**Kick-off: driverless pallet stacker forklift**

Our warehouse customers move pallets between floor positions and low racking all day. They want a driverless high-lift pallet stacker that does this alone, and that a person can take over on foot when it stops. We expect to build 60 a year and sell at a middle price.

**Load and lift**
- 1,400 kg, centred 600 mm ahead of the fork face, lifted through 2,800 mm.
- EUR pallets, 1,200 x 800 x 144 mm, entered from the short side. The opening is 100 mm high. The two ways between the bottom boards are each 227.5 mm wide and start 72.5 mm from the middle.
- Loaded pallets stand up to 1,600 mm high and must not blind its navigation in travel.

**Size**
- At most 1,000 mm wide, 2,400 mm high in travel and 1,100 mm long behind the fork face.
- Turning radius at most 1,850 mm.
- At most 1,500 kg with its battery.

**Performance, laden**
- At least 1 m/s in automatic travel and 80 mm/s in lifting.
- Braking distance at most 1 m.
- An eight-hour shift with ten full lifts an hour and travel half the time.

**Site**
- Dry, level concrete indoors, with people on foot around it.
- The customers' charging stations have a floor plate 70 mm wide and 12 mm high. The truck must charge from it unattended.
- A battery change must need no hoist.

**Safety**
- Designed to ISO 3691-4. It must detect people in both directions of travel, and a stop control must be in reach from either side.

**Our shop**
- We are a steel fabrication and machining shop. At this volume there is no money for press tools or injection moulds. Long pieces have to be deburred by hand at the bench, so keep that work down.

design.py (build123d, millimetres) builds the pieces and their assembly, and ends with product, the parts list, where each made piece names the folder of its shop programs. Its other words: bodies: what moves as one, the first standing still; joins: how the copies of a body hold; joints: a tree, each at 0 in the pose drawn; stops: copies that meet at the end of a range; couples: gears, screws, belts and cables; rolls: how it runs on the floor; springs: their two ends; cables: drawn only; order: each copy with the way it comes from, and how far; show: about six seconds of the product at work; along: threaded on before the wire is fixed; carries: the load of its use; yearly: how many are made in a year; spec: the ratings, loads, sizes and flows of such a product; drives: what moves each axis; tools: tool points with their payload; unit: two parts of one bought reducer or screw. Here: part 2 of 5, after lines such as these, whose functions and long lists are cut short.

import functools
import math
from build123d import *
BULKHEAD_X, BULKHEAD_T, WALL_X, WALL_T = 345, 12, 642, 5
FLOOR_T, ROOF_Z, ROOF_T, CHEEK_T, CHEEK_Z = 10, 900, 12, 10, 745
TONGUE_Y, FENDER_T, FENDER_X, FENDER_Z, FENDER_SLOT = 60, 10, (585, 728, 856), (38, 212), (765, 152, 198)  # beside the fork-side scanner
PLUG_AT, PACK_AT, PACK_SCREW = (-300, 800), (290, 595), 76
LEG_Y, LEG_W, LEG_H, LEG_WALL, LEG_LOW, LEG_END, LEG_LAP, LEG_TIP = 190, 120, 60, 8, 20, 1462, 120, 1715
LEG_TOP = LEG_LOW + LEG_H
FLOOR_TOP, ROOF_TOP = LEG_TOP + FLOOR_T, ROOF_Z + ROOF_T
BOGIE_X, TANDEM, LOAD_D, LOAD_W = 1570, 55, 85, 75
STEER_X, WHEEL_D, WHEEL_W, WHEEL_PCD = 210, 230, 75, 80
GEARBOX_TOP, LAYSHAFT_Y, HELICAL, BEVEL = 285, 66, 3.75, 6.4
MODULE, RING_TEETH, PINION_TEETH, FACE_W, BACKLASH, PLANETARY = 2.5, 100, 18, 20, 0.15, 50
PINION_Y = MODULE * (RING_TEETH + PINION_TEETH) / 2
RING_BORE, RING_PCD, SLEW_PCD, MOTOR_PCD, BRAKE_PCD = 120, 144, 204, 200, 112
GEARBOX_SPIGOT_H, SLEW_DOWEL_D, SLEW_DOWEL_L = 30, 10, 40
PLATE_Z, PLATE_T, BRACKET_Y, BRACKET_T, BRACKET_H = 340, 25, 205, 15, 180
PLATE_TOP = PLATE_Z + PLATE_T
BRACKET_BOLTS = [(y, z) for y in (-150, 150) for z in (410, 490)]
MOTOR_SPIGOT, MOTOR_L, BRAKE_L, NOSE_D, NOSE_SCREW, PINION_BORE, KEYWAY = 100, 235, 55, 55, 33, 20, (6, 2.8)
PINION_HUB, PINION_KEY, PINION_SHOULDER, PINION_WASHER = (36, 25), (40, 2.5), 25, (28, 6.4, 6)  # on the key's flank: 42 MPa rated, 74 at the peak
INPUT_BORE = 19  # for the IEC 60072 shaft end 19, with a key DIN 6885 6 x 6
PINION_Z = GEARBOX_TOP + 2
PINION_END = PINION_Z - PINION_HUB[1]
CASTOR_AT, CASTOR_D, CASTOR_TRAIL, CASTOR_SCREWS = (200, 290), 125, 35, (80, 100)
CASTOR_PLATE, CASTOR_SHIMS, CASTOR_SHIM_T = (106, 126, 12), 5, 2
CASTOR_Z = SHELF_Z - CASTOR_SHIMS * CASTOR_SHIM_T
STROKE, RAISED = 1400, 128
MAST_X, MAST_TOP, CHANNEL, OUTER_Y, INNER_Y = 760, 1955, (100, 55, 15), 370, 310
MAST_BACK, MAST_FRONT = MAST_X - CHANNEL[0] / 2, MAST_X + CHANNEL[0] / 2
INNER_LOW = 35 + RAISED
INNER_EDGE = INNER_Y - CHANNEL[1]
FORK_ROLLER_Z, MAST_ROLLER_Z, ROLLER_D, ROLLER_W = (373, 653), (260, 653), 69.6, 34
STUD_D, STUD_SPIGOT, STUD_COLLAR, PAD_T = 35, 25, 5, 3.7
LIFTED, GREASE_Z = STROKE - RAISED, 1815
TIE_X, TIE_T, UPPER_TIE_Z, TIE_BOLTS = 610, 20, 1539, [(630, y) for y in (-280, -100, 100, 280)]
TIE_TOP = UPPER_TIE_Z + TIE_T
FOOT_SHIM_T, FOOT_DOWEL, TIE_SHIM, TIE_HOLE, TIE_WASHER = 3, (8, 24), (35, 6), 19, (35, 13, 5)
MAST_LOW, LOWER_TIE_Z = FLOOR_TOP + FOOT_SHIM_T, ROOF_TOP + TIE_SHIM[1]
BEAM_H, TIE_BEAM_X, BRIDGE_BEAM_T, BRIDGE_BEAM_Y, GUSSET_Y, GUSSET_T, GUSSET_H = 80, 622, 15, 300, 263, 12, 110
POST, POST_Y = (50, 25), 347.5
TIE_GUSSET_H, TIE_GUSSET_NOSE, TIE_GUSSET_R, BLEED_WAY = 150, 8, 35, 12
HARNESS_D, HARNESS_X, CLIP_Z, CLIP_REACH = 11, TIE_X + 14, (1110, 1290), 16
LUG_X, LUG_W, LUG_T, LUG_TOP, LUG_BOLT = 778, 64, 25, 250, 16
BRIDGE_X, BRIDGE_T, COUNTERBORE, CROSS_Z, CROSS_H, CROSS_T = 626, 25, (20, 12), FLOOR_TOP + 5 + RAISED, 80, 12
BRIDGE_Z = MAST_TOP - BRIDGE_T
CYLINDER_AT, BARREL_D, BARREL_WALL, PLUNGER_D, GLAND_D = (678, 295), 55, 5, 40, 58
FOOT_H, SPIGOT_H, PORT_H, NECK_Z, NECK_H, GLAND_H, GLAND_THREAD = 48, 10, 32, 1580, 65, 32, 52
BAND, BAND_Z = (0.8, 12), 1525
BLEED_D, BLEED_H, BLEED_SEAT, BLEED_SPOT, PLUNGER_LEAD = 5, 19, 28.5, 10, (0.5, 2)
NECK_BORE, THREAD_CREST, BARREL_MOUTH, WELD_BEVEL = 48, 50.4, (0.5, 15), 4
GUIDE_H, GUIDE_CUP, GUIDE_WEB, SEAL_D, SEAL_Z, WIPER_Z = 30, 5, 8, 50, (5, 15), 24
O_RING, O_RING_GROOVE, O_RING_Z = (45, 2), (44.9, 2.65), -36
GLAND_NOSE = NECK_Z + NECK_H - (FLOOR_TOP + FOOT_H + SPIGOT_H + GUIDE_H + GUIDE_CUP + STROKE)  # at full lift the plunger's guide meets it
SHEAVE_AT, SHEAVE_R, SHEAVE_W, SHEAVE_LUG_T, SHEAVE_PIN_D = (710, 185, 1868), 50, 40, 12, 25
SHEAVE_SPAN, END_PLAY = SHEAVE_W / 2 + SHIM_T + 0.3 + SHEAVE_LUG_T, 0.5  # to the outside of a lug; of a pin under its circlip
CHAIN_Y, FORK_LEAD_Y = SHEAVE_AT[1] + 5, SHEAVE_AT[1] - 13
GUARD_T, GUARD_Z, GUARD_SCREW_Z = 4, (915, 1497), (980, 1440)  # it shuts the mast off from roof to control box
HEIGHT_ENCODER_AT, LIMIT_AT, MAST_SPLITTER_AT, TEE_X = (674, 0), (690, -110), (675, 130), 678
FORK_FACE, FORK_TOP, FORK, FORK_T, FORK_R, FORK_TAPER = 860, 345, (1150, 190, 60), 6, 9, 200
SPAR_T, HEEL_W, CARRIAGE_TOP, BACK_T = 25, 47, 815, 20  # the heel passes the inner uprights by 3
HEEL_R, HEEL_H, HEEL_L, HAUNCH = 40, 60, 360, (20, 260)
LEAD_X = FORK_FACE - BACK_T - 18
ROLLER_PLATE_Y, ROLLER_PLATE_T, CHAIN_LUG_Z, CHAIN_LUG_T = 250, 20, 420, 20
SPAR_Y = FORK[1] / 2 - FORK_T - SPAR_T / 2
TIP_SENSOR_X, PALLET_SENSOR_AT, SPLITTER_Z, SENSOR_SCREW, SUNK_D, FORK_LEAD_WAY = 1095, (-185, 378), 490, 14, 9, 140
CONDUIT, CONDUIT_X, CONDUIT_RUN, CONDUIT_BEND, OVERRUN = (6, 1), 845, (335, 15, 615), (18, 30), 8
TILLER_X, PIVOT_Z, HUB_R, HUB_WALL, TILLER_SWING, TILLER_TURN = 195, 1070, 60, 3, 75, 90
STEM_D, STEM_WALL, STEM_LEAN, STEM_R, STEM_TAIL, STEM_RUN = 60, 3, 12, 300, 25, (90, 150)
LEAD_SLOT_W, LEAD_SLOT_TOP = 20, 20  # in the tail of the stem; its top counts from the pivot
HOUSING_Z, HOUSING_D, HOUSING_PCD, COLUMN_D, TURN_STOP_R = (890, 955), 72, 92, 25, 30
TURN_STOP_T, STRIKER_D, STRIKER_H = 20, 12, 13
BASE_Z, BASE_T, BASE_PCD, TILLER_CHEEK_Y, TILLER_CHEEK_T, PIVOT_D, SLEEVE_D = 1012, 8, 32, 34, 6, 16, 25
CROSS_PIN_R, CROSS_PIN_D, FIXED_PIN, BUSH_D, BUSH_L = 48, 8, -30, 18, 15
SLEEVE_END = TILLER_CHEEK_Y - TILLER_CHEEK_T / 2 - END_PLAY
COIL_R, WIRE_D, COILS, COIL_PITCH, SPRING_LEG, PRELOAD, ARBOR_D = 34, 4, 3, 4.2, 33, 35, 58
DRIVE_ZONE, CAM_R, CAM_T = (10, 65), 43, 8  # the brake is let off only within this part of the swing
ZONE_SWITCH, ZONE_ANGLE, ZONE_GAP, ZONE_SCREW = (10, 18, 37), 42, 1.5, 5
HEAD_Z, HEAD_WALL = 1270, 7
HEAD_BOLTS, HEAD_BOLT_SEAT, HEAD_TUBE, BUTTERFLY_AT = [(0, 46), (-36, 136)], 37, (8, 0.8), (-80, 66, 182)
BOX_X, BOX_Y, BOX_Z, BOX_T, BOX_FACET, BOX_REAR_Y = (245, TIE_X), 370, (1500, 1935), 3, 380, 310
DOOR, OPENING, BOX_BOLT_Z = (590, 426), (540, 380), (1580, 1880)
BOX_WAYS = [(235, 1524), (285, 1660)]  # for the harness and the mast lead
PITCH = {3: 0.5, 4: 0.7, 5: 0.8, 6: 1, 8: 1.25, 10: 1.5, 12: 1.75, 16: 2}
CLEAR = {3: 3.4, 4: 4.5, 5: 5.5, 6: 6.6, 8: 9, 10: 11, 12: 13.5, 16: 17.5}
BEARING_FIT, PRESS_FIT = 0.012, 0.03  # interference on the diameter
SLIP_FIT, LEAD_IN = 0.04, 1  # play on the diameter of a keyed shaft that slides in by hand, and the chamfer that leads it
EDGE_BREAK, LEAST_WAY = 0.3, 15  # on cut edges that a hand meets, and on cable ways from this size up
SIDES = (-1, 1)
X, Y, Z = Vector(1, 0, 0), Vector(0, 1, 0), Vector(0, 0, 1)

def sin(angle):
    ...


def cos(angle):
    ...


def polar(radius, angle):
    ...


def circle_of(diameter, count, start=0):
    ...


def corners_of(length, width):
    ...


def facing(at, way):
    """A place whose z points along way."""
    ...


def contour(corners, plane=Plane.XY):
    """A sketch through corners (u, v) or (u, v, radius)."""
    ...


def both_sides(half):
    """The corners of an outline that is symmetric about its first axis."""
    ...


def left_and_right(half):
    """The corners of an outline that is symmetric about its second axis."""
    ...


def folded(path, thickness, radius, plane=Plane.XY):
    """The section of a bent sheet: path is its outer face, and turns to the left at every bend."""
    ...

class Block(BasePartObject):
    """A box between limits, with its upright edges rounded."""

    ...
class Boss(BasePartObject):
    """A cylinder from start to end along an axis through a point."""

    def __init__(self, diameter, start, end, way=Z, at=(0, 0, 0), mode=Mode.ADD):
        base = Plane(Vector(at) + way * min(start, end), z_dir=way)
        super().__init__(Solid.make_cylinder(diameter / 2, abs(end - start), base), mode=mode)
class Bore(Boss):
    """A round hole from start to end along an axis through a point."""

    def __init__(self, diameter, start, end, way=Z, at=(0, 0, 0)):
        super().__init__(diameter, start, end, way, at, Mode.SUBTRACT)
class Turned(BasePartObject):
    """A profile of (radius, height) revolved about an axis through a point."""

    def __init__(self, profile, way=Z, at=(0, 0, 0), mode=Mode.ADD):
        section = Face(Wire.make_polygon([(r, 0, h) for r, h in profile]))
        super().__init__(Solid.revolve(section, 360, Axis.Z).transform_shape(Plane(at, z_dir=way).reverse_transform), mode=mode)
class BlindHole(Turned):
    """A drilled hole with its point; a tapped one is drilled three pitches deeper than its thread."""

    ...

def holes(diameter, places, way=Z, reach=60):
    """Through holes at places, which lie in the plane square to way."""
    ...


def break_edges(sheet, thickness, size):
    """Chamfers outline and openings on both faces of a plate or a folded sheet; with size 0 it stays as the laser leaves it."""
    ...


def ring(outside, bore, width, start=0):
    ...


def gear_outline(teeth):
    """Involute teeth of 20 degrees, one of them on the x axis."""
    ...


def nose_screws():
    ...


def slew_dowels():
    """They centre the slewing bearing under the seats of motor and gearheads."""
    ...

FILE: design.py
def make_drive_plate():
    front = BULKHEAD_X - BRACKET_T - STEER_X
    with BuildPart() as plate:
        extrude(contour(both_sides([(-125, 70, 50), (-55, BRACKET_Y, 20), (front, BRACKET_Y)])), PLATE_T)
        holes(MOTOR_SPIGOT, [(0, 0)])
        holes(NOSE_D, [(0, side * PINION_Y) for side in SIDES])
        holes(CLEAR[10], circle_of(SLEW_PCD, 6))
        holes(SLEW_DOWEL_D - PRESS_FIT, slew_dowels())
        holes(8, circle_of(MOTOR_PCD, 4, 45))
        holes(6, nose_screws())
    return plate.part


def make_drive_back():
    with BuildPart() as plate:
        extrude(contour(left_and_right([(BRACKET_Y, 0), (BRACKET_Y, BRACKET_H, 10)]), Plane.YZ), -BRACKET_T)
        holes(CLEAR[12], [(y, z - PLATE_Z) for y, z in BRACKET_BOLTS], X)
    return plate.part


def make_drive_gusset():
    with BuildPart() as plate:
        extrude(contour([(0, 0), (0, 135), (-15, 135), (-55, 45, 110), (-150, 12), (-150, 0)], Plane.XZ), CHEEK_T / 2, both=True)
    return plate.part


def make_ring_gear():
    with BuildPart() as gear:
        extrude(gear_outline(RING_TEETH), FACE_W, dir=Z)
        Turned([(0, 0), (RING_BORE / 2 + 1, 0), (RING_BORE / 2, 1), (RING_BORE / 2, FACE_W), (0, FACE_W)], mode=Mode.SUBTRACT)
        holes(CLEAR[8], circle_of(RING_PCD, 6))
    return gear.part


def make_pinion():
    r, (hub, length) = PINION_BORE / 2, PINION_HUB
    with BuildPart() as gear:
        extrude(gear_outline(PINION_TEETH), FACE_W, dir=Z)
        Turned([(0, -length), (hub / 2 - 1, -length), (hub / 2, 1 - length), (hub / 2, 0), (0, 0)])
        Turned([(0, -length), (r, -length), (r, FACE_W - 0.5), (r + 0.5, FACE_W), (0, FACE_W)], mode=Mode.SUBTRACT)
        Block((0, r + KEYWAY[1]), KEYWAY[0], (-length, FACE_W), mode=Mode.SUBTRACT)  # DIN 6885 keyway 6 x 6
    return gear.part


def make_slew_inner_ring():
    with BuildPart() as race:
        Turned([(RING_BORE / 2, 0), (85, 0), (85, 11), (91, 17), (85, 23), (85, 31), (RING_BORE / 2, 31)])
        holes(CLEAR[8], circle_of(RING_PCD, 6))
        with Locations(*circle_of(RING_PCD, 6)):
            Bore(15, 22, 31)
    return race.part


def make_slew_outer_ring():
    with BuildPart() as race:
        Turned([(85.05, 4), (115, 4), (115, 35), (85.05, 35), (85.05, 23.03), (91.08, 17), (85.05, 10.97)])
        with Locations(*circle_of(SLEW_PCD, 6)):
            Bore(10, 17, 35)
        with Locations(*slew_dowels()):
            Bore(SLEW_DOWEL_D + 0.02, 17, 35)
    return race.part


GEARBOX_H = GEARBOX_TOP - WHEEL_D / 2


def make_gearbox_case():
    """The origin is where steering axis and wheel axle meet. Its spigot centres the ring gear and the slewing bearing's inner ring."""
    lay, spigot, top = (0, LAYSHAFT_Y, 0), RING_BORE / 2 - 0.02, GEARBOX_H + GEARBOX_SPIGOT_H
    with BuildPart() as case:
        Turned([(0, 125), (118, 125), (126, 133), (126, GEARBOX_H), (spigot, GEARBOX_H), (spigot, top - 1), (spigot - 1, top), (0, top)])
        Block(100, (42, 101), (0, 126), 14)
        Turned([(0, 2), (42, 2), (46, 42), (73, 42), (73, 94), (66, 102), (40, 102), (37, 118), (0, 118)], Y)
        Turned([(0, 2), (31, 2), (31, 30), (26, 30), (26, 48), (66, 48), (66, 94), (26, 94), (26, 112), (0, 112)], Y, mode=Mode.SUBTRACT)
        Bore(42, 55, 132, at=lay)
        Bore(110, 131, 154, at=lay)
        Bore(47, 131, top)
        with Locations(*circle_of(RING_PCD, 6)):
            Bore(8, GEARBOX_H - 15, GEARBOX_H)
    return case.part


def make_gearbox_input():
    """Its bearing lies between two shoulders; the motor's shaft slides into its greased bore and drives it by a key."""
    r = INPUT_BORE / 2
    with BuildPart() as pinion:
        Turned([(0, 133), (13.7, 133), (13.7, 158), (15, 158), (15, 163.9), (12.47, 163.9), (12.47, 176), (15, 176), (15, 215), (r + LEAD_IN, 215), (r, 215 - LEAD_IN), (r, 180), (0, 180)])
        Block((0, 12), 6, (182, 215), mode=Mode.SUBTRACT)
    return pinion.part


def make_gearbox_layshaft():
    """The helical wheel and the spiral bevel pinion."""
    with BuildPart() as shaft:
        Turned([(0, 46), (8, 46), (11, 63), (11, 72), (9.97, 72), (9.97, 129), (12, 129), (12, 133), (51.8, 133), (51.8, 152), (0, 152)])
    return shaft.part


def make_gearbox_hub():
    """The wheel flange, its shaft and the crown wheel, along z."""
    with BuildPart() as hub:
        Turned([(0, -26), (21.5, -26), (22.47, -25), (22.47, -14), (55, -14), (55, 0), (17.47, 0), (17.47, 30), (20, 30), (20, 80), (45, 80), (46, 74.8),
                (62, 77.6), (62, 88), (16, 90), (16, 96), (12.47, 96), (12.47, 111), (0, 111)])
        with Locations(*circle_of(WHEEL_PCD, 6)):
            Bore(12, -14, 0)
    return hub.part


def make_wheel_centre():
    side = WHEEL_W / 2
    with BuildPart() as wheel:
        Turned([(22.5, -26), (84, -26), (88, -side), (95, -side), (95, side), (88, side), (84, -14), (22.5, -14)])
        holes(CLEAR[12], circle_of(WHEEL_PCD, 6))
    return wheel.part


def make_drive_tyre():
    with BuildPart() as tyre:
        Turned(both_sides([(95, WHEEL_W / 2), (WHEEL_D / 2 - 5, WHEEL_W / 2 - 1), (WHEEL_D / 2, WHEEL_W / 2 - 6)]))
    return tyre.part


MOTOR_STUDS = [(-100, y, 205) for y in (-26, 0, 26)]


def make_motor_housing():
    spigot = MOTOR_SPIGOT / 2 - 0.03
    with BuildPart() as housing:
        Turned([(0, -6), (spigot - LEAD_IN, -6), (spigot, LEAD_IN - 6), (spigot, 0), (85, 0), (85, 30), (80, 30), (80, 205), (85, 205), (85, MOTOR_L), (0, MOTOR_L)])
        with PolarLocations(0, 24):
            Block((79, 85), 5, (30, 205))
        with PolarLocations(0, 4, 45):
            Block((70, MOTOR_PCD / 2 + 11), 26, (0, 14), 9)
        Block((-114, -78), 84, (150, 190), 5)
        for x, y, z in MOTOR_STUDS:
            Boss(10, 190, z, at=(x, y, 0))
        Turned([(0, -6), (15, -6), (15, 4), (26, 4), (26, 22), (75, 22), (75, 212), (26, 212), (26, 230), (15, 230), (15, MOTOR_L), (0, MOTOR_L)], mode=Mode.SUBTRACT)
        holes(CLEAR[8], circle_of(MOTOR_PCD, 4, 45), reach=15)
        with Locations(*circle_of(BRAKE_PCD, 3)):
            Bore(6, MOTOR_L - 17, MOTOR_L)
    return housing.part


def make_motor_stator():
    with BuildPart() as stator:
        Turned([(50, 28), (68, 28), (68, 52), (75, 52), (75, 182), (68, 182), (68, 206), (50, 206), (50, 182), (47, 182), (47, 52), (50, 52)])
    return stator.part


def make_motor_rotor():
    r = (INPUT_BORE - SLIP_FIT) / 2
    with BuildPart() as rotor:
        Turned([(0, -68), (r - LEAD_IN, -68), (r, LEAD_IN - 68), (r, -34), (12.47, -34), (12.47, 19), (16, 19), (16, 52), (46.5, 52), (46.5, 182), (16, 182), (16, 215),
                (12.47, 215), (12.47, MOTOR_L + 1), (10, MOTOR_L + 1), (10, MOTOR_L + 24), (6, MOTOR_L + 24), (6, MOTOR_L + BRAKE_L + 24), (0, MOTOR_L + BRAKE_L + 24)])
        Block((0, 11.8), 6, (-64, -38))
        Block((0, 12.3), 6, (MOTOR_L + 3, MOTOR_L + 20))
    return rotor.part


def make_brake():
    with BuildPart() as brake:
        Turned([(47, 0), (63.5, 0), (63.5, BRAKE_L), (17, BRAKE_L), (17, 23), (19, 23), (19, 12.2), (47, 12.2)])
        holes(CLEAR[6], circle_of(BRAKE_PCD, 3))
        with Locations(*circle_of(76, 2, 90)):
            Bore(4, BRAKE_L - 10, BRAKE_L)
        Boss(14, 60, 74, -X, (0, 0, 35))
    return brake.part


def make_brake_disc():
    with BuildPart() as disc:
        Turned([(10, 1), (18, 1), (18, 2), (46.5, 2), (46.5, 12), (18, 12), (18, 21), (10, 21)])
        Block((0, 12.6), 6, (1, 21), mode=Mode.SUBTRACT)
    return disc.part


def make_shaft_encoder():
    with BuildPart() as case:
        Boss(58, 0, 38)
        Block(16, 90, (0, 3), 6)
        Boss(14, 26, 42, -X, (0, 0, 22))
        Bore(20.1, 0, 28)
        holes(CLEAR[4], circle_of(76, 2, 90))
    return case.part


def gearhead(top):
    """Flange and nose that the steering gearmotor and the angle encoder share."""
    with BuildPart() as head:
        Block(82, 82, (0, 12), 6)
        Turned([(0, -53), (NOSE_D / 2 - 1, -53), (NOSE_D / 2 - 0.03, -52), (NOSE_D / 2 - 0.03, 0), *top])
        Bore(PINION_SHOULDER + 0.06, -53, 14)
        holes(CLEAR[6], corners_of(2 * NOSE_SCREW, 2 * NOSE_SCREW))
    return head.part


STEERING_STUDS, STEERING_SOCKET = [(-66, y, 185) for y in (-17, 0, 17)], (-42, 0, 232)


def make_steering_gearmotor():
    """With a stud for each phase, and a socket for its encoder."""
    with BuildPart() as case:
        add(gearhead([(38, 0), (38, 92), (35, 92), (35, 98), (38, 98), (38, 215), (30, 220), (30, 245), (0, 245)]))
        Turned([(0, 14), (30.5, 14), (30.5, 84), (5.03, 84), (5.03, 110), (20.4, 110), (20.4, 200), (5.03, 200), (5.03, 216), (0, 216)], mode=Mode.SUBTRACT)
        Block((-54, -26), 52, (168, 202), 4)
        for diameter, (x, y, z) in (*((8, stud) for stud in STEERING_STUDS), (14, STEERING_SOCKET)):
            Boss(diameter, x, x + 16, X, (0, y, z))
    return case.part


def pinion_shaft(diameter, top):
    """Its end has a key DIN 6885 6 x 6 x 40; a screw with medium thread lock and a washer clamp the pinion against its shoulder."""
    low, seat, r, (key, proud) = PINION_END - PLATE_TOP, PINION_Z + FACE_W - PLATE_TOP, diameter / 2, PINION_KEY
    with BuildPart() as shaft:
        Turned([(0, low + 0.5), (r - LEAD_IN, low + 0.5), (r, low + 0.5 + LEAD_IN), (r, seat), (PINION_SHOULDER / 2, seat), (PINION_SHOULDER / 2, 14.05), *top])
        with Locations((0, 0, (low + seat) / 2)):
            Block((0, PINION_BORE / 2 + proud), KEYWAY[0], key)
        Bore(6, low, low + 16)
    return shaft.part


def make_steering_output():
    """It is tight in its pinion, since the steering torque reverses."""
    return pinion_shaft(PINION_BORE + BEARING_FIT, [(30, 14.05), (30, 83), (8.5, 83), (8.5, 60), (0, 60)])


def make_steering_rotor():
    with BuildPart() as rotor:
        Turned([(0, 61), (8, 61), (8, 83.9), (5, 83.9), (5, 110.1), (20, 110.1), (20, 199), (5, 199), (5, 215), (0, 215)])
    return rotor.part


def make_angle_encoder():
    with BuildPart() as case:
        add(gearhead([(29, 0), (29, 66), (0, 66)]))
        Bore(44, 14, 24)
        Boss(14, 26, 42, -X, (0, 0, 46))
    return case.part


def make_encoder_shaft():
    """Its pinion slides on by hand, which spares the encoder's bearings."""
    return pinion_shaft(PINION_BORE - SLIP_FIT, [(21, 14.05), (21, 23), (0, 23)])


CASTOR_DROP = CASTOR_Z - CASTOR_D / 2


def make_castor_plate():
    with BuildPart() as plate:
        Block(*CASTOR_PLATE[:2], (-CASTOR_PLATE[2], 0), 10)
        Turned([(0, -12), (42, -12), (42, -22), (12, -22), (12, -32), (20, -32), (20, -37), (0, -37)])
        holes(CLEAR[10], corners_of(*CASTOR_SCREWS))
    return plate.part


def make_castor_fork():
    """With the preloaded elastomer spring under its head; the wheel can rise 6 more, and drop 4."""
    with BuildPart() as fork:
        Turned([(12.05, -22.05), (44, -22.05), (44, -42), (30, -42), (33, -50), (30, -58), (0, -58), (0, -38), (20.5, -38), (20.5, -31.95), (12.05, -31.95)])
        for side in SIDES:
            extrude(contour([(32, -36), (-34, -36), (-CASTOR_TRAIL - 22, -CASTOR_DROP - 16, 14), (-CASTOR_TRAIL + 16, -CASTOR_DROP - 16, 14)], Plane.XZ.offset(side * 24)), 3, both=True)
        Boss(15, -31, 31, Y, (-CASTOR_TRAIL, 0, -CASTOR_DROP))
    return fork.part


def make_castor_wheel():
    with BuildPart() as wheel:
        Turned(both_sides([(7.53, 20.9), (20, 20.9), (24, 12), (46, 12), (50, 20), (CASTOR_D / 2 - 4, 20), (CASTOR_D / 2, 15)]))
    return wheel.part


# ---------------------------------------------------------------- mast

def upright(length):
    """A rolled channel, with its back at the origin and its flanges toward +y."""
    depth, flange, wall = CHANNEL
    with BuildPart() as channel:
        Block(depth, (0, flange), (0, length))
        Block(depth - 2 * wall, (wall, flange), (0, length), mode=Mode.SUBTRACT)
        chamfer(channel.edges().filter_by(Axis.Z, reverse=True), EDGE_BREAK)
    return channel.part


def make_outer_upright():
    with BuildPart() as channel:
        add(upright(MAST_TOP - MAST_LOW))
        holes(8, [(0, GREASE_Z - MAST_LOW)], Y)
    return channel.part


def make_inner_upright():
    with BuildPart() as channel:
        add(upright(MAST_TOP - INNER_LOW))
        holes(STUD_SPIGOT, [(0, z - INNER_LOW) for z in MAST_ROLLER_Z], Y)
    return channel.part


def make_mast_foot():
    with BuildPart() as lug:
        extrude(contour(left_and_right([(LUG_W / 2, 0), (LUG_W / 2, LUG_TOP - MAST_LOW, LUG_W / 2 - 1)]), Plane.XZ), LUG_T / 2, both=True)
        holes(22, [(0, LUG_TOP - MAST_LOW - LUG_W / 2)], Y)
        for side in SIDES:
            BlindHole(12, 25, Z, (side * LUG_BOLT, 0, 0), PITCH[12])
        BlindHole(FOOT_DOWEL[0] + 0.2, 16, Z, (0, 0, 0))
    return lug.part


def make_foot_shim():
    """Under a foot and its upright; its thickness is picked to plumb the mast sideways. The origin is the dowel, and it serves either way up."""
    with BuildPart() as shim:
        Block((MAST_BACK - LUG_X, MAST_FRONT - LUG_X), (-LUG_T / 2 - CHANNEL[1], LUG_T / 2), FOOT_SHIM_T, 2)
        with BuildSketch():
            for x, width in ((-LUG_BOLT, CLEAR[12]), (0, CLEAR[FOOT_DOWEL[0]]), (LUG_BOLT, CLEAR[12])):
                with Locations((x, LUG_T / 2)):
                    SlotCenterToCenter(LUG_T, width, rotation=90)
        extrude(amount=FOOT_SHIM_T, both=True, mode=Mode.SUBTRACT)
    return shim.part


def make_tie_shim():
    """A pack of slotted shims, made up to the gap that is left under the lower tie when the feet are bolted down."""
    size, thickness = TIE_SHIM
    with BuildPart() as pack:
        Block(size, size, (0, thickness), 3)
        holes(CLEAR[12], [(0, 0)])
        Block((0, size), CLEAR[12], (0, thickness), mode=Mode.SUBTRACT)
    return pack.part


def make_lower_tie(edge_break=EDGE_BREAK):
    """The origin is on its rear edge. It reaches forward between the cylinders, and leaves a finger's room to the cross member. Its wide holes let the mast be plumbed."""
    x, y, arm = CYLINDER_AT[0] - TIE_X, CYLINDER_AT[1], MAST_BACK - TIE_X
    with BuildPart() as plate:
        extrude(contour(both_sides([(0, OUTER_Y), (arm, OUTER_Y), (arm, y + 30), (x - 30, y + 30, 29), (x - 30, y - 30, 29), (arm - 26, y - 30, 5)])), TIE_T)
        holes(TIE_HOLE, [(u - TIE_X, v) for u, v in TIE_BOLTS])
        Block((0, 28), (BOX_WAYS[0][0] - 14, BOX_WAYS[0][0] + 14), (0, TIE_T), mode=Mode.SUBTRACT)
        break_edges(plate, TIE_T, edge_break)
    return plate.part


def make_upper_tie(edge_break=EDGE_BREAK):
    """The origin is on its rear edge. It takes the chain anchors, and a keyhole holds each barrel under its neck."""
    x, y, arm, mouth = CYLINDER_AT[0] - TIE_X, CYLINDER_AT[1], MAST_BACK - TIE_X, 19
    with BuildPart() as plate:
        extrude(contour(both_sides([(0, OUTER_Y), (arm, OUTER_Y), (arm, y + mouth), (x, y + mouth), (x, y - mouth), (arm - 4, y - mouth)])), TIE_T)
        holes(BARREL_D + 1, [(x, side * y) for side in SIDES])
        for side in SIDES:
            Block((0, POST[0]), (side * (POST_Y - POST[1] / 2), side * OUTER_Y), (0, TIE_T), mode=Mode.SUBTRACT)
        holes(CLEAR[16], [(SHEAVE_AT[0] - SHEAVE_R - TIE_X, side * CHAIN_Y) for side in SIDES])
        holes(5, [(u - TIE_X, v + side * half) for (u, v), half in ((HEIGHT_ENCODER_AT, 42), (LIMIT_AT, 20), (MAST_SPLITTER_AT, 26)) for side in SIDES])
        break_edges(plate, TIE_T, edge_break)
    return plate.part


def make_tie_beam(edge_break=EDGE_BREAK):
    """It stands on the upper tie, and carries the pull of the chains to the posts."""
    with BuildPart() as plate:
        Block((0, TIE_T), 2 * POST_Y - POST[1], (0, BEAM_H))
        break_edges(plate, TIE_T, edge_break)
    return plate.part


def make_post():
    foot = LOWER_TIE_Z + TIE_T
    with BuildPart() as bar:
        Block((0, POST[0]), POST[1], (0, BOX_Z[1] - foot))
        chamfer(bar.edges().group_by(Axis.Z)[-1], EDGE_BREAK)
        for z in BOX_BOLT_Z:
            BlindHole(8, 18, X, (0, 0, z - foot), PITCH[8])
        for z in GUARD_SCREW_Z:
            BlindHole(6, 14, X, (0, 0, z - foot), PITCH[6])
        for z in CLIP_Z:
            BlindHole(5, 12, Y, (HARNESS_X + CLIP_REACH - TIE_X, -POST[1] / 2, z - foot), PITCH[5])
    return bar.part


def make_tie_gusset():
    """It stands on the arm of a tie, joins post and upright, and runs out up the upright. On the upper tie, its hole is the way to a bleed screw."""
    rear = TIE_X + POST[0]
    width = MAST_BACK - rear
    nose = width - TIE_GUSSET_NOSE
    with BuildPart() as plate:
        extrude(contour([(0, 0), (width, 0), (width, TIE_GUSSET_H), (nose, TIE_GUSSET_H), (nose, BEAM_H, TIE_GUSSET_R), (0, BEAM_H)], Plane.XZ), GUSSET_T / 2, both=True)
        holes(BLEED_WAY, [(CYLINDER_AT[0] - rear, NECK_Z + BLEED_H - TIE_TOP)], Y)
    return plate.part


def make_harness_clip():
    """The origin is under its screw."""
    loop = (-CLIP_REACH, 0, HARNESS_D / 2 + 2)
    with BuildPart() as clip:
        Block((-CLIP_REACH, 7), 12, (0, 2))
        Boss(HARNESS_D + 4, -6, 6, Y, loop)
        Bore(HARNESS_D, -6, 6, Y, loop)
        holes(CLEAR[5], [(0, 0)])
    return clip.part


def make_mast_guard():
    middle = sum(GUARD_Z) / 2
    with BuildPart() as pane:
        Block(2 * POST_Y + POST[1] + 5, GUARD_Z[1] - GUARD_Z[0], (0, GUARD_T), 12)
        holes(8, [(side * POST_Y, z - middle) for side in SIDES for z in GUARD_SCREW_Z])
    return pane.part


def make_bridge(edge_break=EDGE_BREAK):
    """The origin is between the plungers."""
    x, y = CYLINDER_AT
    back = MAST_BACK - x
    with BuildPart() as plate:
        extrude(contour(both_sides([(BRIDGE_X - x, y + 28, 20), (back - 5, y + 28, 5), (back - 5, INNER_Y), (back, INNER_Y), (back, 226), (back + 42, 226, 6)])), BRIDGE_T)
        holes(CLEAR[12], [(0, side * y) for side in SIDES])
        with Locations(*((0, side * y) for side in SIDES)):
            Bore(COUNTERBORE[0], BRIDGE_T - COUNTERBORE[1], BRIDGE_T)
        chamfer([wire.edge() for wire in plate.faces().sort_by(Axis.Z)[-1].inner_wires()], EDGE_BREAK)
        break_edges(plate, BRIDGE_T, edge_break)
    return plate.part


def make_bridge_beam():
    """Under the rear edge of the bridge; it carries the load of the sheaves out to the plungers."""
    with BuildPart() as plate:
        Block((0, BRIDGE_BEAM_T), 2 * BRIDGE_BEAM_Y, (-BEAM_H, 0))
    return plate.part


def make_bridge_gusset():
    """Between beam, bridge and inner upright; the origin is where the last two meet."""
    rear = BRIDGE_X + BRIDGE_BEAM_T - MAST_BACK
    with BuildPart() as plate:
        extrude(contour([(0, 0), (rear, 0), (rear, -BEAM_H), (-15, -GUSSET_H), (0, -GUSSET_H)], Plane.XZ), GUSSET_T / 2, both=True)
    return plate.part


def make_cross_member():
    """Its top edge trips the limit switch just before the stroke ends."""
    with BuildPart() as plate:
        Block((0, CROSS_T), 2 * INNER_EDGE, (0, CROSS_H))
    return plate.part


def make_sheave_lug():
    high = BRIDGE_Z - SHEAVE_AT[2]
    with BuildPart() as plate:
        extrude(contour(left_and_right([(26, -32, 22), (40, high)]), Plane.XZ), SHEAVE_LUG_T / 2, both=True)
        holes(SHEAVE_PIN_D, [(0, 0)], Y)
    return plate.part


def make_sheave():
    """A wide groove for the leaf chain and a narrow one for the fork lead."""
    side, rim, tread, seat = SHEAVE_W / 2, SHEAVE_R + 2, SHEAVE_R - 7, (62 - BEARING_FIT) / 2
    with BuildPart() as sheave:
        Turned([(28, -3), (seat, -3), (seat, 1 - side), (32, -side), (rim, -side), (rim, -16), (tread, -16), (tread, 6), (rim, 6), (rim, 9.5), (SHEAVE_R - 3, 9.5),
                (SHEAVE_R - 3, 16.5), (rim, 16.5), (rim, side), (32, side), (seat, side - 1), (seat, 3), (28, 3)])
    return sheave.part


def make_sheave_pin():
    r, end, groove = SHEAVE_PIN_D / 2 - 0.01, SHEAVE_SPAN, SHEAVE_SPAN + END_PLAY
    with BuildPart() as pin:
        Turned([(0, -end - 4), (15, -end - 4), (16, -end - 3), (16, -end), (r, -end), (r, groove), (11.95, groove), (11.95, groove + 1.3),
                (r, groove + 1.3), (r, groove + 4), (r - 1, groove + 5), (0, groove + 5)])
    return pin.part


def make_roller_stud():
    r, spigot, end = (STUD_D + BEARING_FIT) / 2, STUD_SPIGOT / 2 - 0.05, STUD_COLLAR + ROLLER_W
    with BuildPart() as stud:
        Turned([(0, -13), (spigot - 1, -13), (spigot, -12), (spigot, 0), (22, 0), (22, STUD_COLLAR), (r, STUD_COLLAR), (r, end - 1), (r - 1, end), (0, end)])
        Bore(16, end - 13, end)
        BlindHole(15.5, 14, -Z, (0, 0, end))
    return stud.part


def make_thrust_pad():
    """Keeps a roller on its stud, and guides on the channel's web. The shims under it set the side play."""
    with BuildPart() as pad:
        Turned([(0, -12), (7.2, -12), (8.02, -11), (8.02, 0), (21, 0), (21, PAD_T - 1), (20, PAD_T), (0, PAD_T)])
    return pad.part


def make_roller_inner_ring():
    return ring(47, STUD_D, ROLLER_W)


def make_roller_tyre():
    r = ROLLER_D / 2
    with BuildPart() as tyre:
        Turned([(23.53, 0), (r - 1, 0), (r, 1), (r, ROLLER_W - 1), (r - 1, ROLLER_W), (23.53, ROLLER_W)])
    return tyre.part


def make_chain_anchor():
    with BuildPart() as anchor:
        Boss(16, -50, 30)
        Block(18, 24, (30, 66), 2)
        Block(18, 14.4, (44, 66), mode=Mode.SUBTRACT)
        Boss(6, -13, 13, Y, (0, 0, 56))
    return anchor.part


# ---------------------------------------------------------------- cylinders

BARREL_BORE = BARREL_D - 2 * BARREL_WALL
PORT_D, PORT_PITCH, PORT_CORE, PORT_DEPTH, PORT_SEAT = 16.66, 1.337, 15.5, 12, 24  # G3/8
OIL_WAY_D, OIL_POCKET_D = 8, 25  # the pocket lets the oil under a plunger that stands on its foot


def make_cylinder_foot():
    """Its seam lies in a bevel and is dressed flush, so that it passes the upper tie."""
    r, spigot, top = BARREL_D / 2, BARREL_BORE / 2 - 0.25, FOOT_H + SPIGOT_H
    with BuildPart() as foot:
        Turned([(0, 0), (r - 1, 0), (r, 1), (r, FOOT_H - 3), (r - 3, FOOT_H), (spigot, FOOT_H), (spigot, top - 1), (spigot - 1, top), (0, top)])
        BlindHole(10, 15, Z, (0, 0, 0), PITCH[10])
        Bore(26, PORT_SEAT, r, Y, (0, 0, PORT_H))
        Bore(PORT_D, PORT_SEAT - PORT_DEPTH, PORT_SEAT, Y, (0, 0, PORT_H))
        BlindHole(PORT_CORE, PORT_DEPTH + 3 * PORT_PITCH, -Y, (0, PORT_SEAT, PORT_H))
        BlindHole(OIL_WAY_D, PORT_SEAT, -Y, (0, PORT_SEAT, PORT_H))
        BlindHole(OIL_WAY_D, top - PORT_H, -Z, (0, 0, top))
        Turned([(0, top), (OIL_POCKET_D / 2, top), (0, top - OIL_POCKET_D / 2)], mode=Mode.SUBTRACT)
    return foot.part


BARREL_L = NECK_Z - FLOOR_TOP - FOOT_H


def make_barrel():
    """The guide runs in this one tube for the whole stroke. Its mouth is ground wider than the neck's weld can shrink it, and leads the guide in."""
    r, bore, (flare, length) = BARREL_D / 2, BARREL_BORE / 2, BARREL_MOUTH
    with BuildPart() as tube:
        Turned([(bore, 0), (r, 0), (r, BARREL_L), (bore + flare, BARREL_L), (bore, BARREL_L - length)])
    return tube.part


def make_barrel_band():
    """A strap round the barrel, under the upper tie, with its buckle toward the rear."""
    thickness, width = BAND
    with BuildPart() as band:
        add(ring(BARREL_D + 2 * thickness, BARREL_D, width, -width / 2))
        Block((-BARREL_D / 2 - 2.5, -BARREL_D / 2 - 0.1), 10, width + 2)
    return band.part


def make_cylinder_neck():
    """It is bevelled for a full butt weld, made on a copper mandrel; the root lies 1.5 outside the barrel's bore. The O-ring passes its thread with 0.7 a side to spare."""
    r, bore, thread, crest = GLAND_D / 2, NECK_BORE / 2, GLAND_THREAD / 2, THREAD_CREST / 2
    with BuildPart() as neck:
        Turned([(bore, 0), (r - WELD_BEVEL, 0), (r, WELD_BEVEL), (r, NECK_H), (thread, NECK_H), (thread, NECK_H - 19), (crest, NECK_H - 20), (crest, NECK_H - 22), (bore, NECK_H - 26)])
        Bore(BLEED_SPOT, BLEED_SEAT, r, -Y, (0, 0, BLEED_H))
        Bore(BLEED_D, 0, r, -Y, (0, 0, BLEED_H))
    return neck.part

def make_gland():
    """Its nose guides the plunger in the oil, ends the stroke, and is relieved for the weld's root and the bleed screw; its head holds the rod seal and the wiper."""
    r, bore, thread, nose, seal = GLAND_D / 2, PLUNGER_D / 2 + 0.04, GLAND_THREAD / 2, NECK_BORE / 2 - 0.03, SEAL_D / 2
    tip, land = BARREL_BORE / 2, O_RING_Z - 4
    root, low, high = O_RING_GROOVE[0] / 2, O_RING_Z - O_RING_GROOVE[1] / 2, O_RING_Z + O_RING_GROOVE[1] / 2
    with BuildPart() as gland:
        Turned([(bore, -GLAND_NOSE), (tip, -GLAND_NOSE), (tip, land - 3), (nose, land), (nose, low), (root, low), (root, high), (nose, high), (nose, -19), (thread, -17),
                (thread, -4.15), (24.8, -4.15), (24.8, 0), (r, 0), (r, GLAND_H - 1.5), (r - 1.5, GLAND_H), (seal, GLAND_H), (seal, WIPER_Z), (bore, WIPER_Z)])
        Bore(SEAL_D, *SEAL_Z)
        for side in SIDES:
            BlindHole(5, 4, -side * X, (side * r, 0, (SEAL_Z[1] + WIPER_Z) / 2))
    return gland.part


PLUNGER_L = BRIDGE_Z - RAISED - FLOOR_TOP - FOOT_H - SPIGOT_H - GUIDE_H


def make_plunger():
    """Its taper leads it through wiper and rod seal."""
    r, (depth, length) = PLUNGER_D / 2, PLUNGER_LEAD
    with BuildPart() as rod:
        Turned([(0, -PLUNGER_L), (r - depth, -PLUNGER_L), (r, length - PLUNGER_L), (r, 0), (0, 0)])
        BlindHole(12, 25, -Z, (0, 0, 0), PITCH[12])
        BlindHole(12, 25, Z, (0, 0, -PLUNGER_L), PITCH[12])
    return rod.part


GUIDE_WAY_D, GUIDE_WAY_Z = 4, -GUIDE_WEB - 3


def make_plunger_guide():
    """The origin is the plunger's lower end. It runs in the barrel and keeps the plunger in it; two holes let the oil pass."""
    land, waist, cup, head = BARREL_BORE / 2 - 0.15, BARREL_BORE / 2 - 0.7, PLUNGER_D / 2 + 0.025, COUNTERBORE[0] / 2
    with BuildPart() as guide:
        Turned([(head, -GUIDE_H), (land - 1, -GUIDE_H), (land, 1 - GUIDE_H), (land, GUIDE_WAY_Z - 4), (waist, GUIDE_WAY_Z - 3), (waist, GUIDE_CUP), (cup, GUIDE_CUP), (cup, 0),
                (CLEAR[12] / 2, 0), (CLEAR[12] / 2, -GUIDE_WEB), (head, -GUIDE_WEB)])
        holes(GUIDE_WAY_D, [(0, GUIDE_WAY_Z)], Y)
    return guide.part


def make_burst_valve():
    with BuildPart() as valve:
        Boss(PORT_D, -11, 0)
        with BuildSketch():
            RegularPolygon(11, 6, major_radius=False)
        extrude(amount=14)
        Boss(15, 14, 30)
        Bore(7, -11, 30)
    return valve.part


def make_hose_tee():
    with BuildPart() as tee:
        Block(36, 60, (0, 42), 3)
        Boss(15, -44, 44, Y, (0, 0, PORT_H))
        Boss(15, 42, 56)
        Bore(7, -44, 44, Y, (0, 0, PORT_H))
        Bore(7, PORT_H, 56)
        holes(CLEAR[6], [(side * 12, side * 22) for side in SIDES])
    return tee.part


PACK_AXIS = 72
PACK_SCREWS = [(x, PACK_AXIS + z) for x, z in corners_of(106, 106)]
PACK_VALVE, PACK_SENSOR = (-25, 0, 184), (4, 23, 170)
TANK_W, TANK_Y, TANK_Z, TANK_WALL, TANK_NECK = 150, (-350, -60), (4, 204), 3, 116
TANK_SEAT, TANK_WAYS = Vector(0, -44, PACK_AXIS), (X, -X, Z, -Z)


def make_pack_manifold():
    """With gear pump, suction filter, pressure sensor, check, relief and proportional lowering valves; y is upward and z away from the wall."""
    with BuildPart() as block:
        Block(2 * PACK_SCREW + 24, 70, (0, 12), 5)
        Block(120, 70, (0, 134))
        Boss(TANK_NECK - 0.06, -55, -35, Y, (0, 0, PACK_AXIS))
        Block(60, (-110, -55), (PACK_AXIS - 32, PACK_AXIS + 32), 6)
        Boss(18, -300, -110, Y, (0, 0, PACK_AXIS))
        Boss(60, -335, -300, Y, (0, 0, PACK_AXIS))
        Bore(70, 23, 35, Y, (0, 0, PACK_AXIS))
        for diameter, (x, y, z) in ((38, PACK_VALVE), (16, PACK_SENSOR)):
            Boss(diameter, 134, z, at=(x, y, 0))
        Boss(22, 134, 160, at=(30, 0, 0))
        Boss(15, 60, 76, X, (0, 22, 105))
        holes(CLEAR[10], [(side * PACK_SCREW, 0) for side in SIDES])
        with Locations(*((x, 0, z) for x, z in PACK_SCREWS)):
            Bore(6, 15, 35, Y)
        for way in TANK_WAYS:
            Bore(6, TANK_NECK / 2 - 20, TANK_NECK / 2, way, TANK_SEAT)
    return block.part


def make_pack_motor():
    with BuildPart() as motor:
        Turned([(0, 24), (35, 24), (35, 35), (60, 35), (60, 55), (57, 55), (57, 205), (59, 205), (59, 232), (52, 240), (0, 240)], Y, (0, 0, PACK_AXIS))
        Block(120, (35, 43), (PACK_AXIS - 60, PACK_AXIS + 60))
        for side in SIDES:
            Boss(10, PACK_AXIS + 50, PACK_AXIS + 76, at=(side * 18, 215, 0))
        holes(CLEAR[6], PACK_SCREWS, Y, 43)
    return motor.part


def make_pack_tank():
    """It holds 7.8 l, of which 5.3 l lie between the full mark and the filter; the stroke takes 3.5 l. Its filler cap breathes."""
    axis, top = (0, 0, PACK_AXIS), TANK_Y[1]
    with BuildPart() as tank:
        for inset, mode in ((0, Mode.ADD), (TANK_WALL, Mode.SUBTRACT)):
            with BuildSketch(Plane.XZ.offset(inset - top)):
                with Locations((0, sum(TANK_Z) / 2)):
                    RectangleRounded(TANK_W - 2 * inset, TANK_Z[1] - TANK_Z[0] - 2 * inset, 18 - inset)
            extrude(amount=top - TANK_Y[0] - 2 * inset, mode=mode)
        Boss(TANK_NECK + 2 * TANK_WALL, top, -35, Y, axis)
        Block(TANK_NECK + 8, (-53, -35), (PACK_AXIS - TANK_NECK / 2 - 4, PACK_AXIS + TANK_NECK / 2 + 4))
        Bore(TANK_NECK, top - TANK_WALL, -35, Y, axis)
        Boss(36, top, top + 30, Y, (45, 0, TANK_Z[1] - 26))
        for way in TANK_WAYS:
            Bore(CLEAR[6], 0, TANK_NECK, way, TANK_SEAT)
    return tank.part


# ---------------------------------------------------------------- carriage; heights count from the fork top, lengths from the fork face

def blade():
    """The corners of a spar's blade, from its underside round the tip. Toward the heel it rises flush with the fork's top."""
    top, length = -FORK_T - FORK_R, FORK[0]
    return [(length - FORK_TAPER, -FORK[2]), (length - 70, top - 14), (length - 70, top), (HEEL_L - 40, top, 20), (HEEL_L - 70, 0, 20)]


def make_outer_spar(edge_break=EDGE_BREAK):
    """Blade and shank are one plate, with a dressed radius between them, so that no cross weld carries the heel."""
    high = CARRIAGE_TOP - FORK_TOP
    with BuildPart() as spar:
        extrude(contour([(-HEEL_W, -FORK[2], 6), *blade(), (HAUNCH[0], 0, HEEL_R), (0, HAUNCH[1]), (0, high), (-20, high, 20), (-HEEL_W, high - 50, 60)], Plane.XZ),
                SPAR_T / 2, both=True)
        holes(10, [(-HEEL_W / 2 - 5, z) for z in (143, 342)], Y)
        break_edges(spar, SPAR_T, edge_break)
    return spar.part


def make_inner_spar(edge_break=EDGE_BREAK):
    """If the carriage is pushed up past full lift, the nose on its back meets the bridge before a roller leaves its track."""
    high, stop, nose = CARRIAGE_TOP - FORK_TOP - 15, BRIDGE_Z - LIFTED - OVERRUN - FORK_TOP, MAST_BACK + 22 - FORK_FACE
    back = [(-40, high), (-70, stop, 10), (nose, stop), (nose, stop - 40, 20), (-100, stop - 110, 60)]
    with BuildPart() as spar:
        extrude(contour([(-100, -FORK[2], 20), *blade(), (0, 0, HEEL_R), (0, HEEL_H), (-BACK_T, HEEL_H), (-BACK_T, high), *back], Plane.XZ), SPAR_T / 2, both=True)
        holes(14, [(LEAD_X - FORK_FACE, SPLITTER_Z - FORK_TOP)], Y)
        break_edges(spar, SPAR_T, edge_break)
    return spar.part


def conduit_path():
    """Along x, with a joggle toward +y."""
    (radius, angle), (first, between, last) = CONDUIT_BEND, CONDUIT_RUN
    with BuildLine() as path:
        heel = Line((0, 0), (first, 0))
        bend = JernArc(heel @ 1, X, radius, angle)
        slant = Line(bend @ 1, bend @ 1 + (bend % 1) * between)
        back = JernArc(slant @ 1, slant % 1, radius, -angle)
        Line(back @ 1, back @ 1 + X * last)
    return path.wire()


def make_lead_conduit():
    """It holds the lead of the tip sensor: beside the heel of an inner spar, then on its blade under the fork's plate."""
    path = conduit_path()
    with BuildPart() as tube:
        with BuildSketch(Plane.YZ):
            Circle(CONDUIT[0] / 2)
            Circle(CONDUIT[0] / 2 - CONDUIT[1], mode=Mode.SUBTRACT)
        sweep(path=path)
    return tube.part


def make_fork(edge_break=EDGE_BREAK):
    """At the heel its corners are cut away for the spars; top and flanges are welded to them lengthwise."""
    length, width, high = FORK
    with BuildPart() as fork:
        extrude(folded([(width / 2, -high), (width / 2, 0), (-width / 2, 0), (-width / 2, -high)], FORK_T, FORK_R, Plane.YZ), length)
        extrude(contour([(length - FORK_TAPER, -high), (length - 55, -32), (length - 55, -FORK_T - FORK_R), (length, -FORK_T - FORK_R), (length, -high)], Plane.XZ),
                width, both=True, mode=Mode.SUBTRACT)
        for side in SIDES:
            Block((0, HEEL_L), (side * (SPAR_Y - SPAR_T / 2), side * width), (-1.5 * FORK_T - FORK_R, 0), mode=Mode.SUBTRACT)
            edge = width / 2 - FORK_T - FORK_R
            extrude(contour([(length - 55, side * width), (length - 55, side * edge), (length, side * (edge - 30)), (length, side * width)]), high, both=True, mode=Mode.SUBTRACT)
        Block((BOGIE_X - FORK_FACE - 95, BOGIE_X - FORK_FACE + 95), 86, (-FORK_T, 0), 15, mode=Mode.SUBTRACT)  # over the load wheels
        with Locations(*((TIP_SENSOR_X + side * SENSOR_SCREW, 0, 0) for side in SIDES)):
            CounterSinkHole(CLEAR[4] / 2, SUNK_D / 2, FORK_T, 90)
        break_edges(fork, FORK_T, edge_break)
    return fork.part


def make_back_plate(edge_break=EDGE_BREAK):
    edge, high = LEG_Y + SPAR_Y - SPAR_T / 2, CARRIAGE_TOP - FORK_TOP
    y, z = PALLET_SENSOR_AT[0], PALLET_SENSOR_AT[1] - FORK_TOP
    arch, heel = TONGUE_Y + FENDER_T + 10, LEG_Y - SPAR_Y + SPAR_T / 2  # over the scanner's fenders and the inner spars
    with BuildPart() as plate:
        extrude(contour(left_and_right([(arch, 135, 10), (arch, HEEL_H), (heel, HEEL_H), (heel, -FORK_T), (edge, -FORK_T), (edge, high)]), Plane.YZ), -BACK_T)
        with BuildSketch(Plane.YZ):
            with Locations((0, 320)):
                RectangleRounded(150, 190, 30)
        extrude(amount=-BACK_T, mode=Mode.SUBTRACT)
        with Locations(*(facing((0, y + side * SENSOR_SCREW, z), X) for side in SIDES)):
            CounterSinkHole(CLEAR[4] / 2, SUNK_D / 2, BACK_T, 90)
        holes(12, [(y, z)], X)  # the pallet sensor looks through it from behind
        holes(5, [(FORK_LEAD_Y + side * 26, SPLITTER_Z - FORK_TOP) for side in SIDES], X)
        break_edges(plate, BACK_T, edge_break)
    return plate.part


def make_roller_plate():
    """The origin is the lower roller's axis. If the chains stretch, its foot lands on the root of a leg before the fork does."""
    front, span, low = FORK_FACE - BACK_T - MAST_X, FORK_ROLLER_Z[1] - FORK_ROLLER_Z[0], LEG_TOP + 2 + 2 * RAISED - FORK_ROLLER_Z[0]
    with BuildPart() as plate:
        extrude(contour([(-31, low, 20), (front, low), (front, span + 110), (-31, span + 35, 25)], Plane.XZ), ROLLER_PLATE_T / 2, both=True)
        holes(STUD_SPIGOT, [(0, 0), (0, span)], Y)
    return plate.part


def make_chain_lug():
    """The origin is the anchor's axis; it serves either way up."""
    front = FORK_FACE - BACK_T - SHEAVE_AT[0] - SHEAVE_R
    inner, outer = LEG_Y - SPAR_Y + SPAR_T / 2 - CHAIN_Y, ROLLER_PLATE_Y - ROLLER_PLATE_T - CHAIN_Y
    with BuildPart() as plate:
        extrude(contour([(-28, outer), (front, outer), (front, inner), (0, inner), (-28, inner + 35)]), CHAIN_LUG_T / 2, both=True)
        holes(CLEAR[16], [(0, 0)])
        holes(16, [(LEAD_X - SHEAVE_AT[0] - SHEAVE_R, FORK_LEAD_WAY - CHAIN_Y)])
    return plate.part


# ---------------------------------------------------------------- tiller

def make_tiller_housing():
    low, top = (z - ROOF_TOP for z in HOUSING_Z)
    r, seat = HOUSING_D / 2, (47 - BEARING_FIT) / 2
    with BuildPart() as housing:
        Turned([(24, low), (r - 1, low), (r, low + 1), (r, 0), (55, 0), (55, 10), (r, 10), (r, top), (24, top), (seat, top - 0.5), (seat, top - 12), (21, top - 12),
                (21, low + 12), (seat, low + 12), (seat, low + 0.5)])
        holes(CLEAR[6], circle_of(HOUSING_PCD, 4, 45))
        for x, y in turn_stop_screws():
            BlindHole(6, 12, -Z, (x, y, top), PITCH[6])
        for x, y in circle_of(2 * TURN_STOP_R, 2, 90):
            BlindHole(4, 10, Z, (x, y, low), PITCH[4])
    return housing.part


def turn_stop_screws():
    return [polar(TURN_STOP_R, 180 + angle) for angle in (-60, -20, 20, 60)]


def make_turn_stop():
    """Half a ring on the housing; the striker meets its two ends."""
    with BuildPart() as stop:
        add(ring(80, 48, TURN_STOP_T))
        Block((-STRIKER_D / 2, 40), 80, (0, TURN_STOP_T), mode=Mode.SUBTRACT)
        holes(CLEAR[6], turn_stop_screws())
    return stop.part


def make_tiller_column():
    """The origin is on the upper bearing."""
    low, top, r = HOUSING_Z[0] - HOUSING_Z[1], BASE_Z - HOUSING_Z[1], (COLUMN_D + BEARING_FIT) / 2
    with BuildPart() as column:
        Turned([(7, low - 26), (r - 1, low - 26), (r, low - 25), (r, low - 1.3), (11.95, low - 1.3), (11.95, low), (r, low), (r, 0), (15, 0), (15, 3), (23, 3), (23, top),
                (9.8, top), (9.8, top + 6), (7, top + 6)])
        for x, y in circle_of(BASE_PCD, 4, 45):
            BlindHole(6, 14, -Z, (x, y, top), PITCH[6])
        Bore(STRIKER_D - PRESS_FIT, 0, 23, X, (0, 0, STRIKER_H))
    return column.part


def make_tiller_base():
    with BuildPart() as plate:
        Block(72, 2 * TILLER_CHEEK_Y + 22, (0, BASE_T), 4)
        holes(20, [(0, 0)])
        holes(CLEAR[6], circle_of(BASE_PCD, 4, 45))
    return plate.part


ZONE_R = CAM_R + ZONE_GAP + ZONE_SWITCH[0] / 2


def zone_screws():
    return [tuple(Vector(polar(ZONE_R, ZONE_ANGLE)) + Vector(polar(ZONE_SCREW, ZONE_ANGLE + side * 90)))[:2] for side in SIDES]


def make_tiller_cheek():
    """The origin is the pivot; the stem's cross pin swings between the two shoulders."""
    low, upright, down = BASE_Z + BASE_T - PIVOT_Z, 90 + STEM_LEAN, 90 + STEM_LEAN + TILLER_SWING
    beside = lambda r, angle, side: tuple(Vector(polar(r, angle)) + Vector(polar(CROSS_PIN_D / 2, angle + side * 90)))[:2]
    with BuildPart() as plate:
        with BuildSketch(Plane.XZ):
            Circle(HUB_R - HUB_WALL - 1)
            with Locations((0, low - 10)):
                Rectangle(2 * HUB_R, 20, mode=Mode.SUBTRACT)
        extrude(amount=TILLER_CHEEK_T / 2, both=True)
        extrude(contour([beside(41, upright, -1), beside(80, upright, -1), beside(80, down, 1), beside(41, down, 1), (*polar(44, (upright + down) / 2), 20)], Plane.XZ),
                TILLER_CHEEK_T, both=True, mode=Mode.SUBTRACT)
        holes(PIVOT_D, [(0, 0)], Y)
        holes(CROSS_PIN_D - PRESS_FIT, [polar(CROSS_PIN_R, FIXED_PIN)], Y)
        holes(CLEAR[3], zone_screws(), Y)
    return plate.part


STEM_WAY = Vector(-sin(STEM_LEAN), 0, cos(STEM_LEAN))
HEAD_X = -STEM_RUN[0] * sin(STEM_LEAN) - STEM_R * (1 - cos(STEM_LEAN))


def make_stem():
    """The origin is the pivot. As it swings down, the head's lead passes through the slot in its tail."""
    with BuildPart() as stem:
        with BuildLine() as path:
            lower = Line(STEM_WAY * -STEM_TAIL, STEM_WAY * STEM_RUN[0])
            bend = TangentArc(lower @ 1, (HEAD_X, 0, STEM_RUN[0] * cos(STEM_LEAN) + STEM_R * sin(STEM_LEAN)), tangent=STEM_WAY)
            Line(bend @ 1, bend @ 1 + Z * STEM_RUN[1])
        with BuildSketch(Plane(STEM_WAY * -STEM_TAIL, z_dir=STEM_WAY)):
            Circle(STEM_D / 2)
            Circle(STEM_D / 2 - STEM_WALL, mode=Mode.SUBTRACT)
        sweep(path=path.line)
        with BuildSketch(Plane((0, 0, 0), x_dir=STEM_WAY, z_dir=STEM_WAY.cross(Y))):
            with Locations((-STEM_TAIL, 0)):
                SlotOverall(2 * (STEM_TAIL + LEAD_SLOT_TOP), LEAD_SLOT_W)
        extrude(amount=STEM_D, mode=Mode.SUBTRACT)
        holes(SLEEVE_D, [(0, 0)], Y)
        holes(CROSS_PIN_D - PRESS_FIT, [polar(CROSS_PIN_R, 90 + STEM_LEAN)], Y)
        holes(HEAD_TUBE[0] + 0.2, [(HEAD_X + HEAD_BOLTS[0][0], HEAD_Z - PIVOT_Z + HEAD_BOLTS[0][1])], Y)
    return stem.part


def make_zone_cam():
    """On the front of the stem; the origin is the pivot, and x is square to the stem. It lies under the brake switch only in the drive zone."""
    low, high = (CAM_R * sin(ZONE_ANGLE - STEM_LEAN - swing) for swing in reversed(DRIVE_ZONE))
    with BuildPart() as cam:
        Boss(2 * CAM_R, -CAM_T / 2, CAM_T / 2, Y)
        Block((STEM_D / 2, 2 * CAM_R), CAM_T, (low, high), mode=Mode.INTERSECT)
    return cam.part


def make_brake_switch():
    """It stands on the left cheek, and senses sideways at its free end."""
    with BuildPart() as switch:
        Block(*ZONE_SWITCH[:2], (0, ZONE_SWITCH[2]), 1.5)
        with Locations(*((0, side * ZONE_SCREW) for side in SIDES)):
            Bore(3, 0, 8)
    return switch.part


def make_pivot_sleeve():
    r, bore, end = SLEEVE_D / 2 - 0.15, BUSH_D / 2, SLEEVE_END
    with BuildPart() as sleeve:
        Turned(both_sides([(bore, end - 0.5), (bore + 0.5, end), (r - 0.5, end), (r, end - 0.5)]))
    return sleeve.part


def make_pivot_pin():
    """It is f7 for the bushes; only its last end is pressed into the right cheek."""
    r, tight, end = PIVOT_D / 2 - 0.012, (PIVOT_D + PRESS_FIT) / 2, TILLER_CHEEK_Y + TILLER_CHEEK_T / 2
    seat = end - TILLER_CHEEK_T
    with BuildPart() as pin:
        Turned([(0, -end), (r - 1, -end), (r, 1 - end), (r, seat - 0.5), (tight, seat), (tight, end - 0.5), (tight - 0.5, end), (0, end)])
        for side in SIDES:
            BlindHole(6, 14, -side * Z, (0, 0, side * end), PITCH[6])
    return pin.part


LEG_LAG = math.degrees(math.acos((COIL_R + WIRE_D / 2 + CROSS_PIN_D / 2) / CROSS_PIN_R))
COIL_START, COIL_ANGLE = FIXED_PIN + LEG_LAG, 360 * COILS + 90 + STEM_LEAN - FIXED_PIN - 2 * LEG_LAG


def make_tiller_spring():
    """A torsion spring about z, with its free angle set to within 5 degrees; its legs bear on the fixed and the swinging cross pin."""
    with BuildPart() as spring:
        with BuildLine() as wire:
            coil = Helix(COIL_PITCH, COIL_PITCH * COIL_ANGLE / 360, COIL_R)
        with BuildSketch(Plane(coil @ 0, z_dir=Y)):
            Circle(WIRE_D / 2)
        sweep(path=wire.line, is_frenet=True)
        for end in spring.faces().filter_by(GeomType.PLANE):
            extrude(end, SPRING_LEG)
    return spring.part


def hub_cover(side):
    """Half of the round cover over the pivot, with the arbor of a spring; the origin is the pivot."""
    low, cheek = BASE_Z - PIVOT_Z - 7, TILLER_CHEEK_Y + TILLER_CHEEK_T / 2
    with BuildPart() as cover:
        for inset, mode in ((0, Mode.ADD), (HUB_WALL, Mode.SUBTRACT)):
            r = HUB_R - inset
            drum = extrude(contour(left_and_right([(r, low + inset, 30 - inset), (r, r, r - 0.5)]), Plane.XZ), HUB_R - inset, dir=side * Y, mode=Mode.PRIVATE)
            add(drum.fillet(7 - inset, drum.faces().sort_by(Axis((0, 0, 0), side * Y))[-1].edges()), mode=mode)
        Boss(ARBOR_D, cheek, HUB_R - 1, side * Y)
        Boss(30, HUB_R - 1, HUB_R + 2, side * Y)
        Bore(CLEAR[6], 0, HUB_R, side * Y)
        Bore(22, cheek + 4, HUB_R + 2, side * Y)
        Bore(48, low - 1, low + HUB_WALL + 1)
        ends = [(Vector(polar(32, angle + way * 90)), Vector(polar(100, angle))) for angle, way in ((90 + STEM_LEAN, -1), (90 + STEM_LEAN + TILLER_SWING, 1))]
        slot = [ends[0][0] + ends[0][1] * 0.3, ends[0][0] + ends[0][1] * 1.5, ends[1][0] + ends[1][1] * 1.5, ends[1][0] + ends[1][1] * 0.3]
        extrude(contour([tuple(p)[:2] for p in slot], Plane.XZ), STEM_D / 2 + 1, both=True, mode=Mode.SUBTRACT)
    return cover.part


def make_right_hub_cover():
    return hub_cover(-1)


def make_left_hub_cover():
    return hub_cover(1)


def head_plane(x, z, lean):
    return Plane((x, 0, z), x_dir=(cos(lean), 0, sin(lean)), z_dir=(-sin(lean), 0, cos(lean)))


def head_form(rows, inset=0):
    with BuildPart() as form:
        for x, z, lean, depth, width in rows:
            with BuildSketch(head_plane(x, z, lean)):
                RectangleRounded(2 * (depth - inset), 2 * (width - inset), 0.9 * (min(depth, width) - inset) if z < 50 else 0.7 * (min(depth, width) - inset))
        loft()
    return form.part
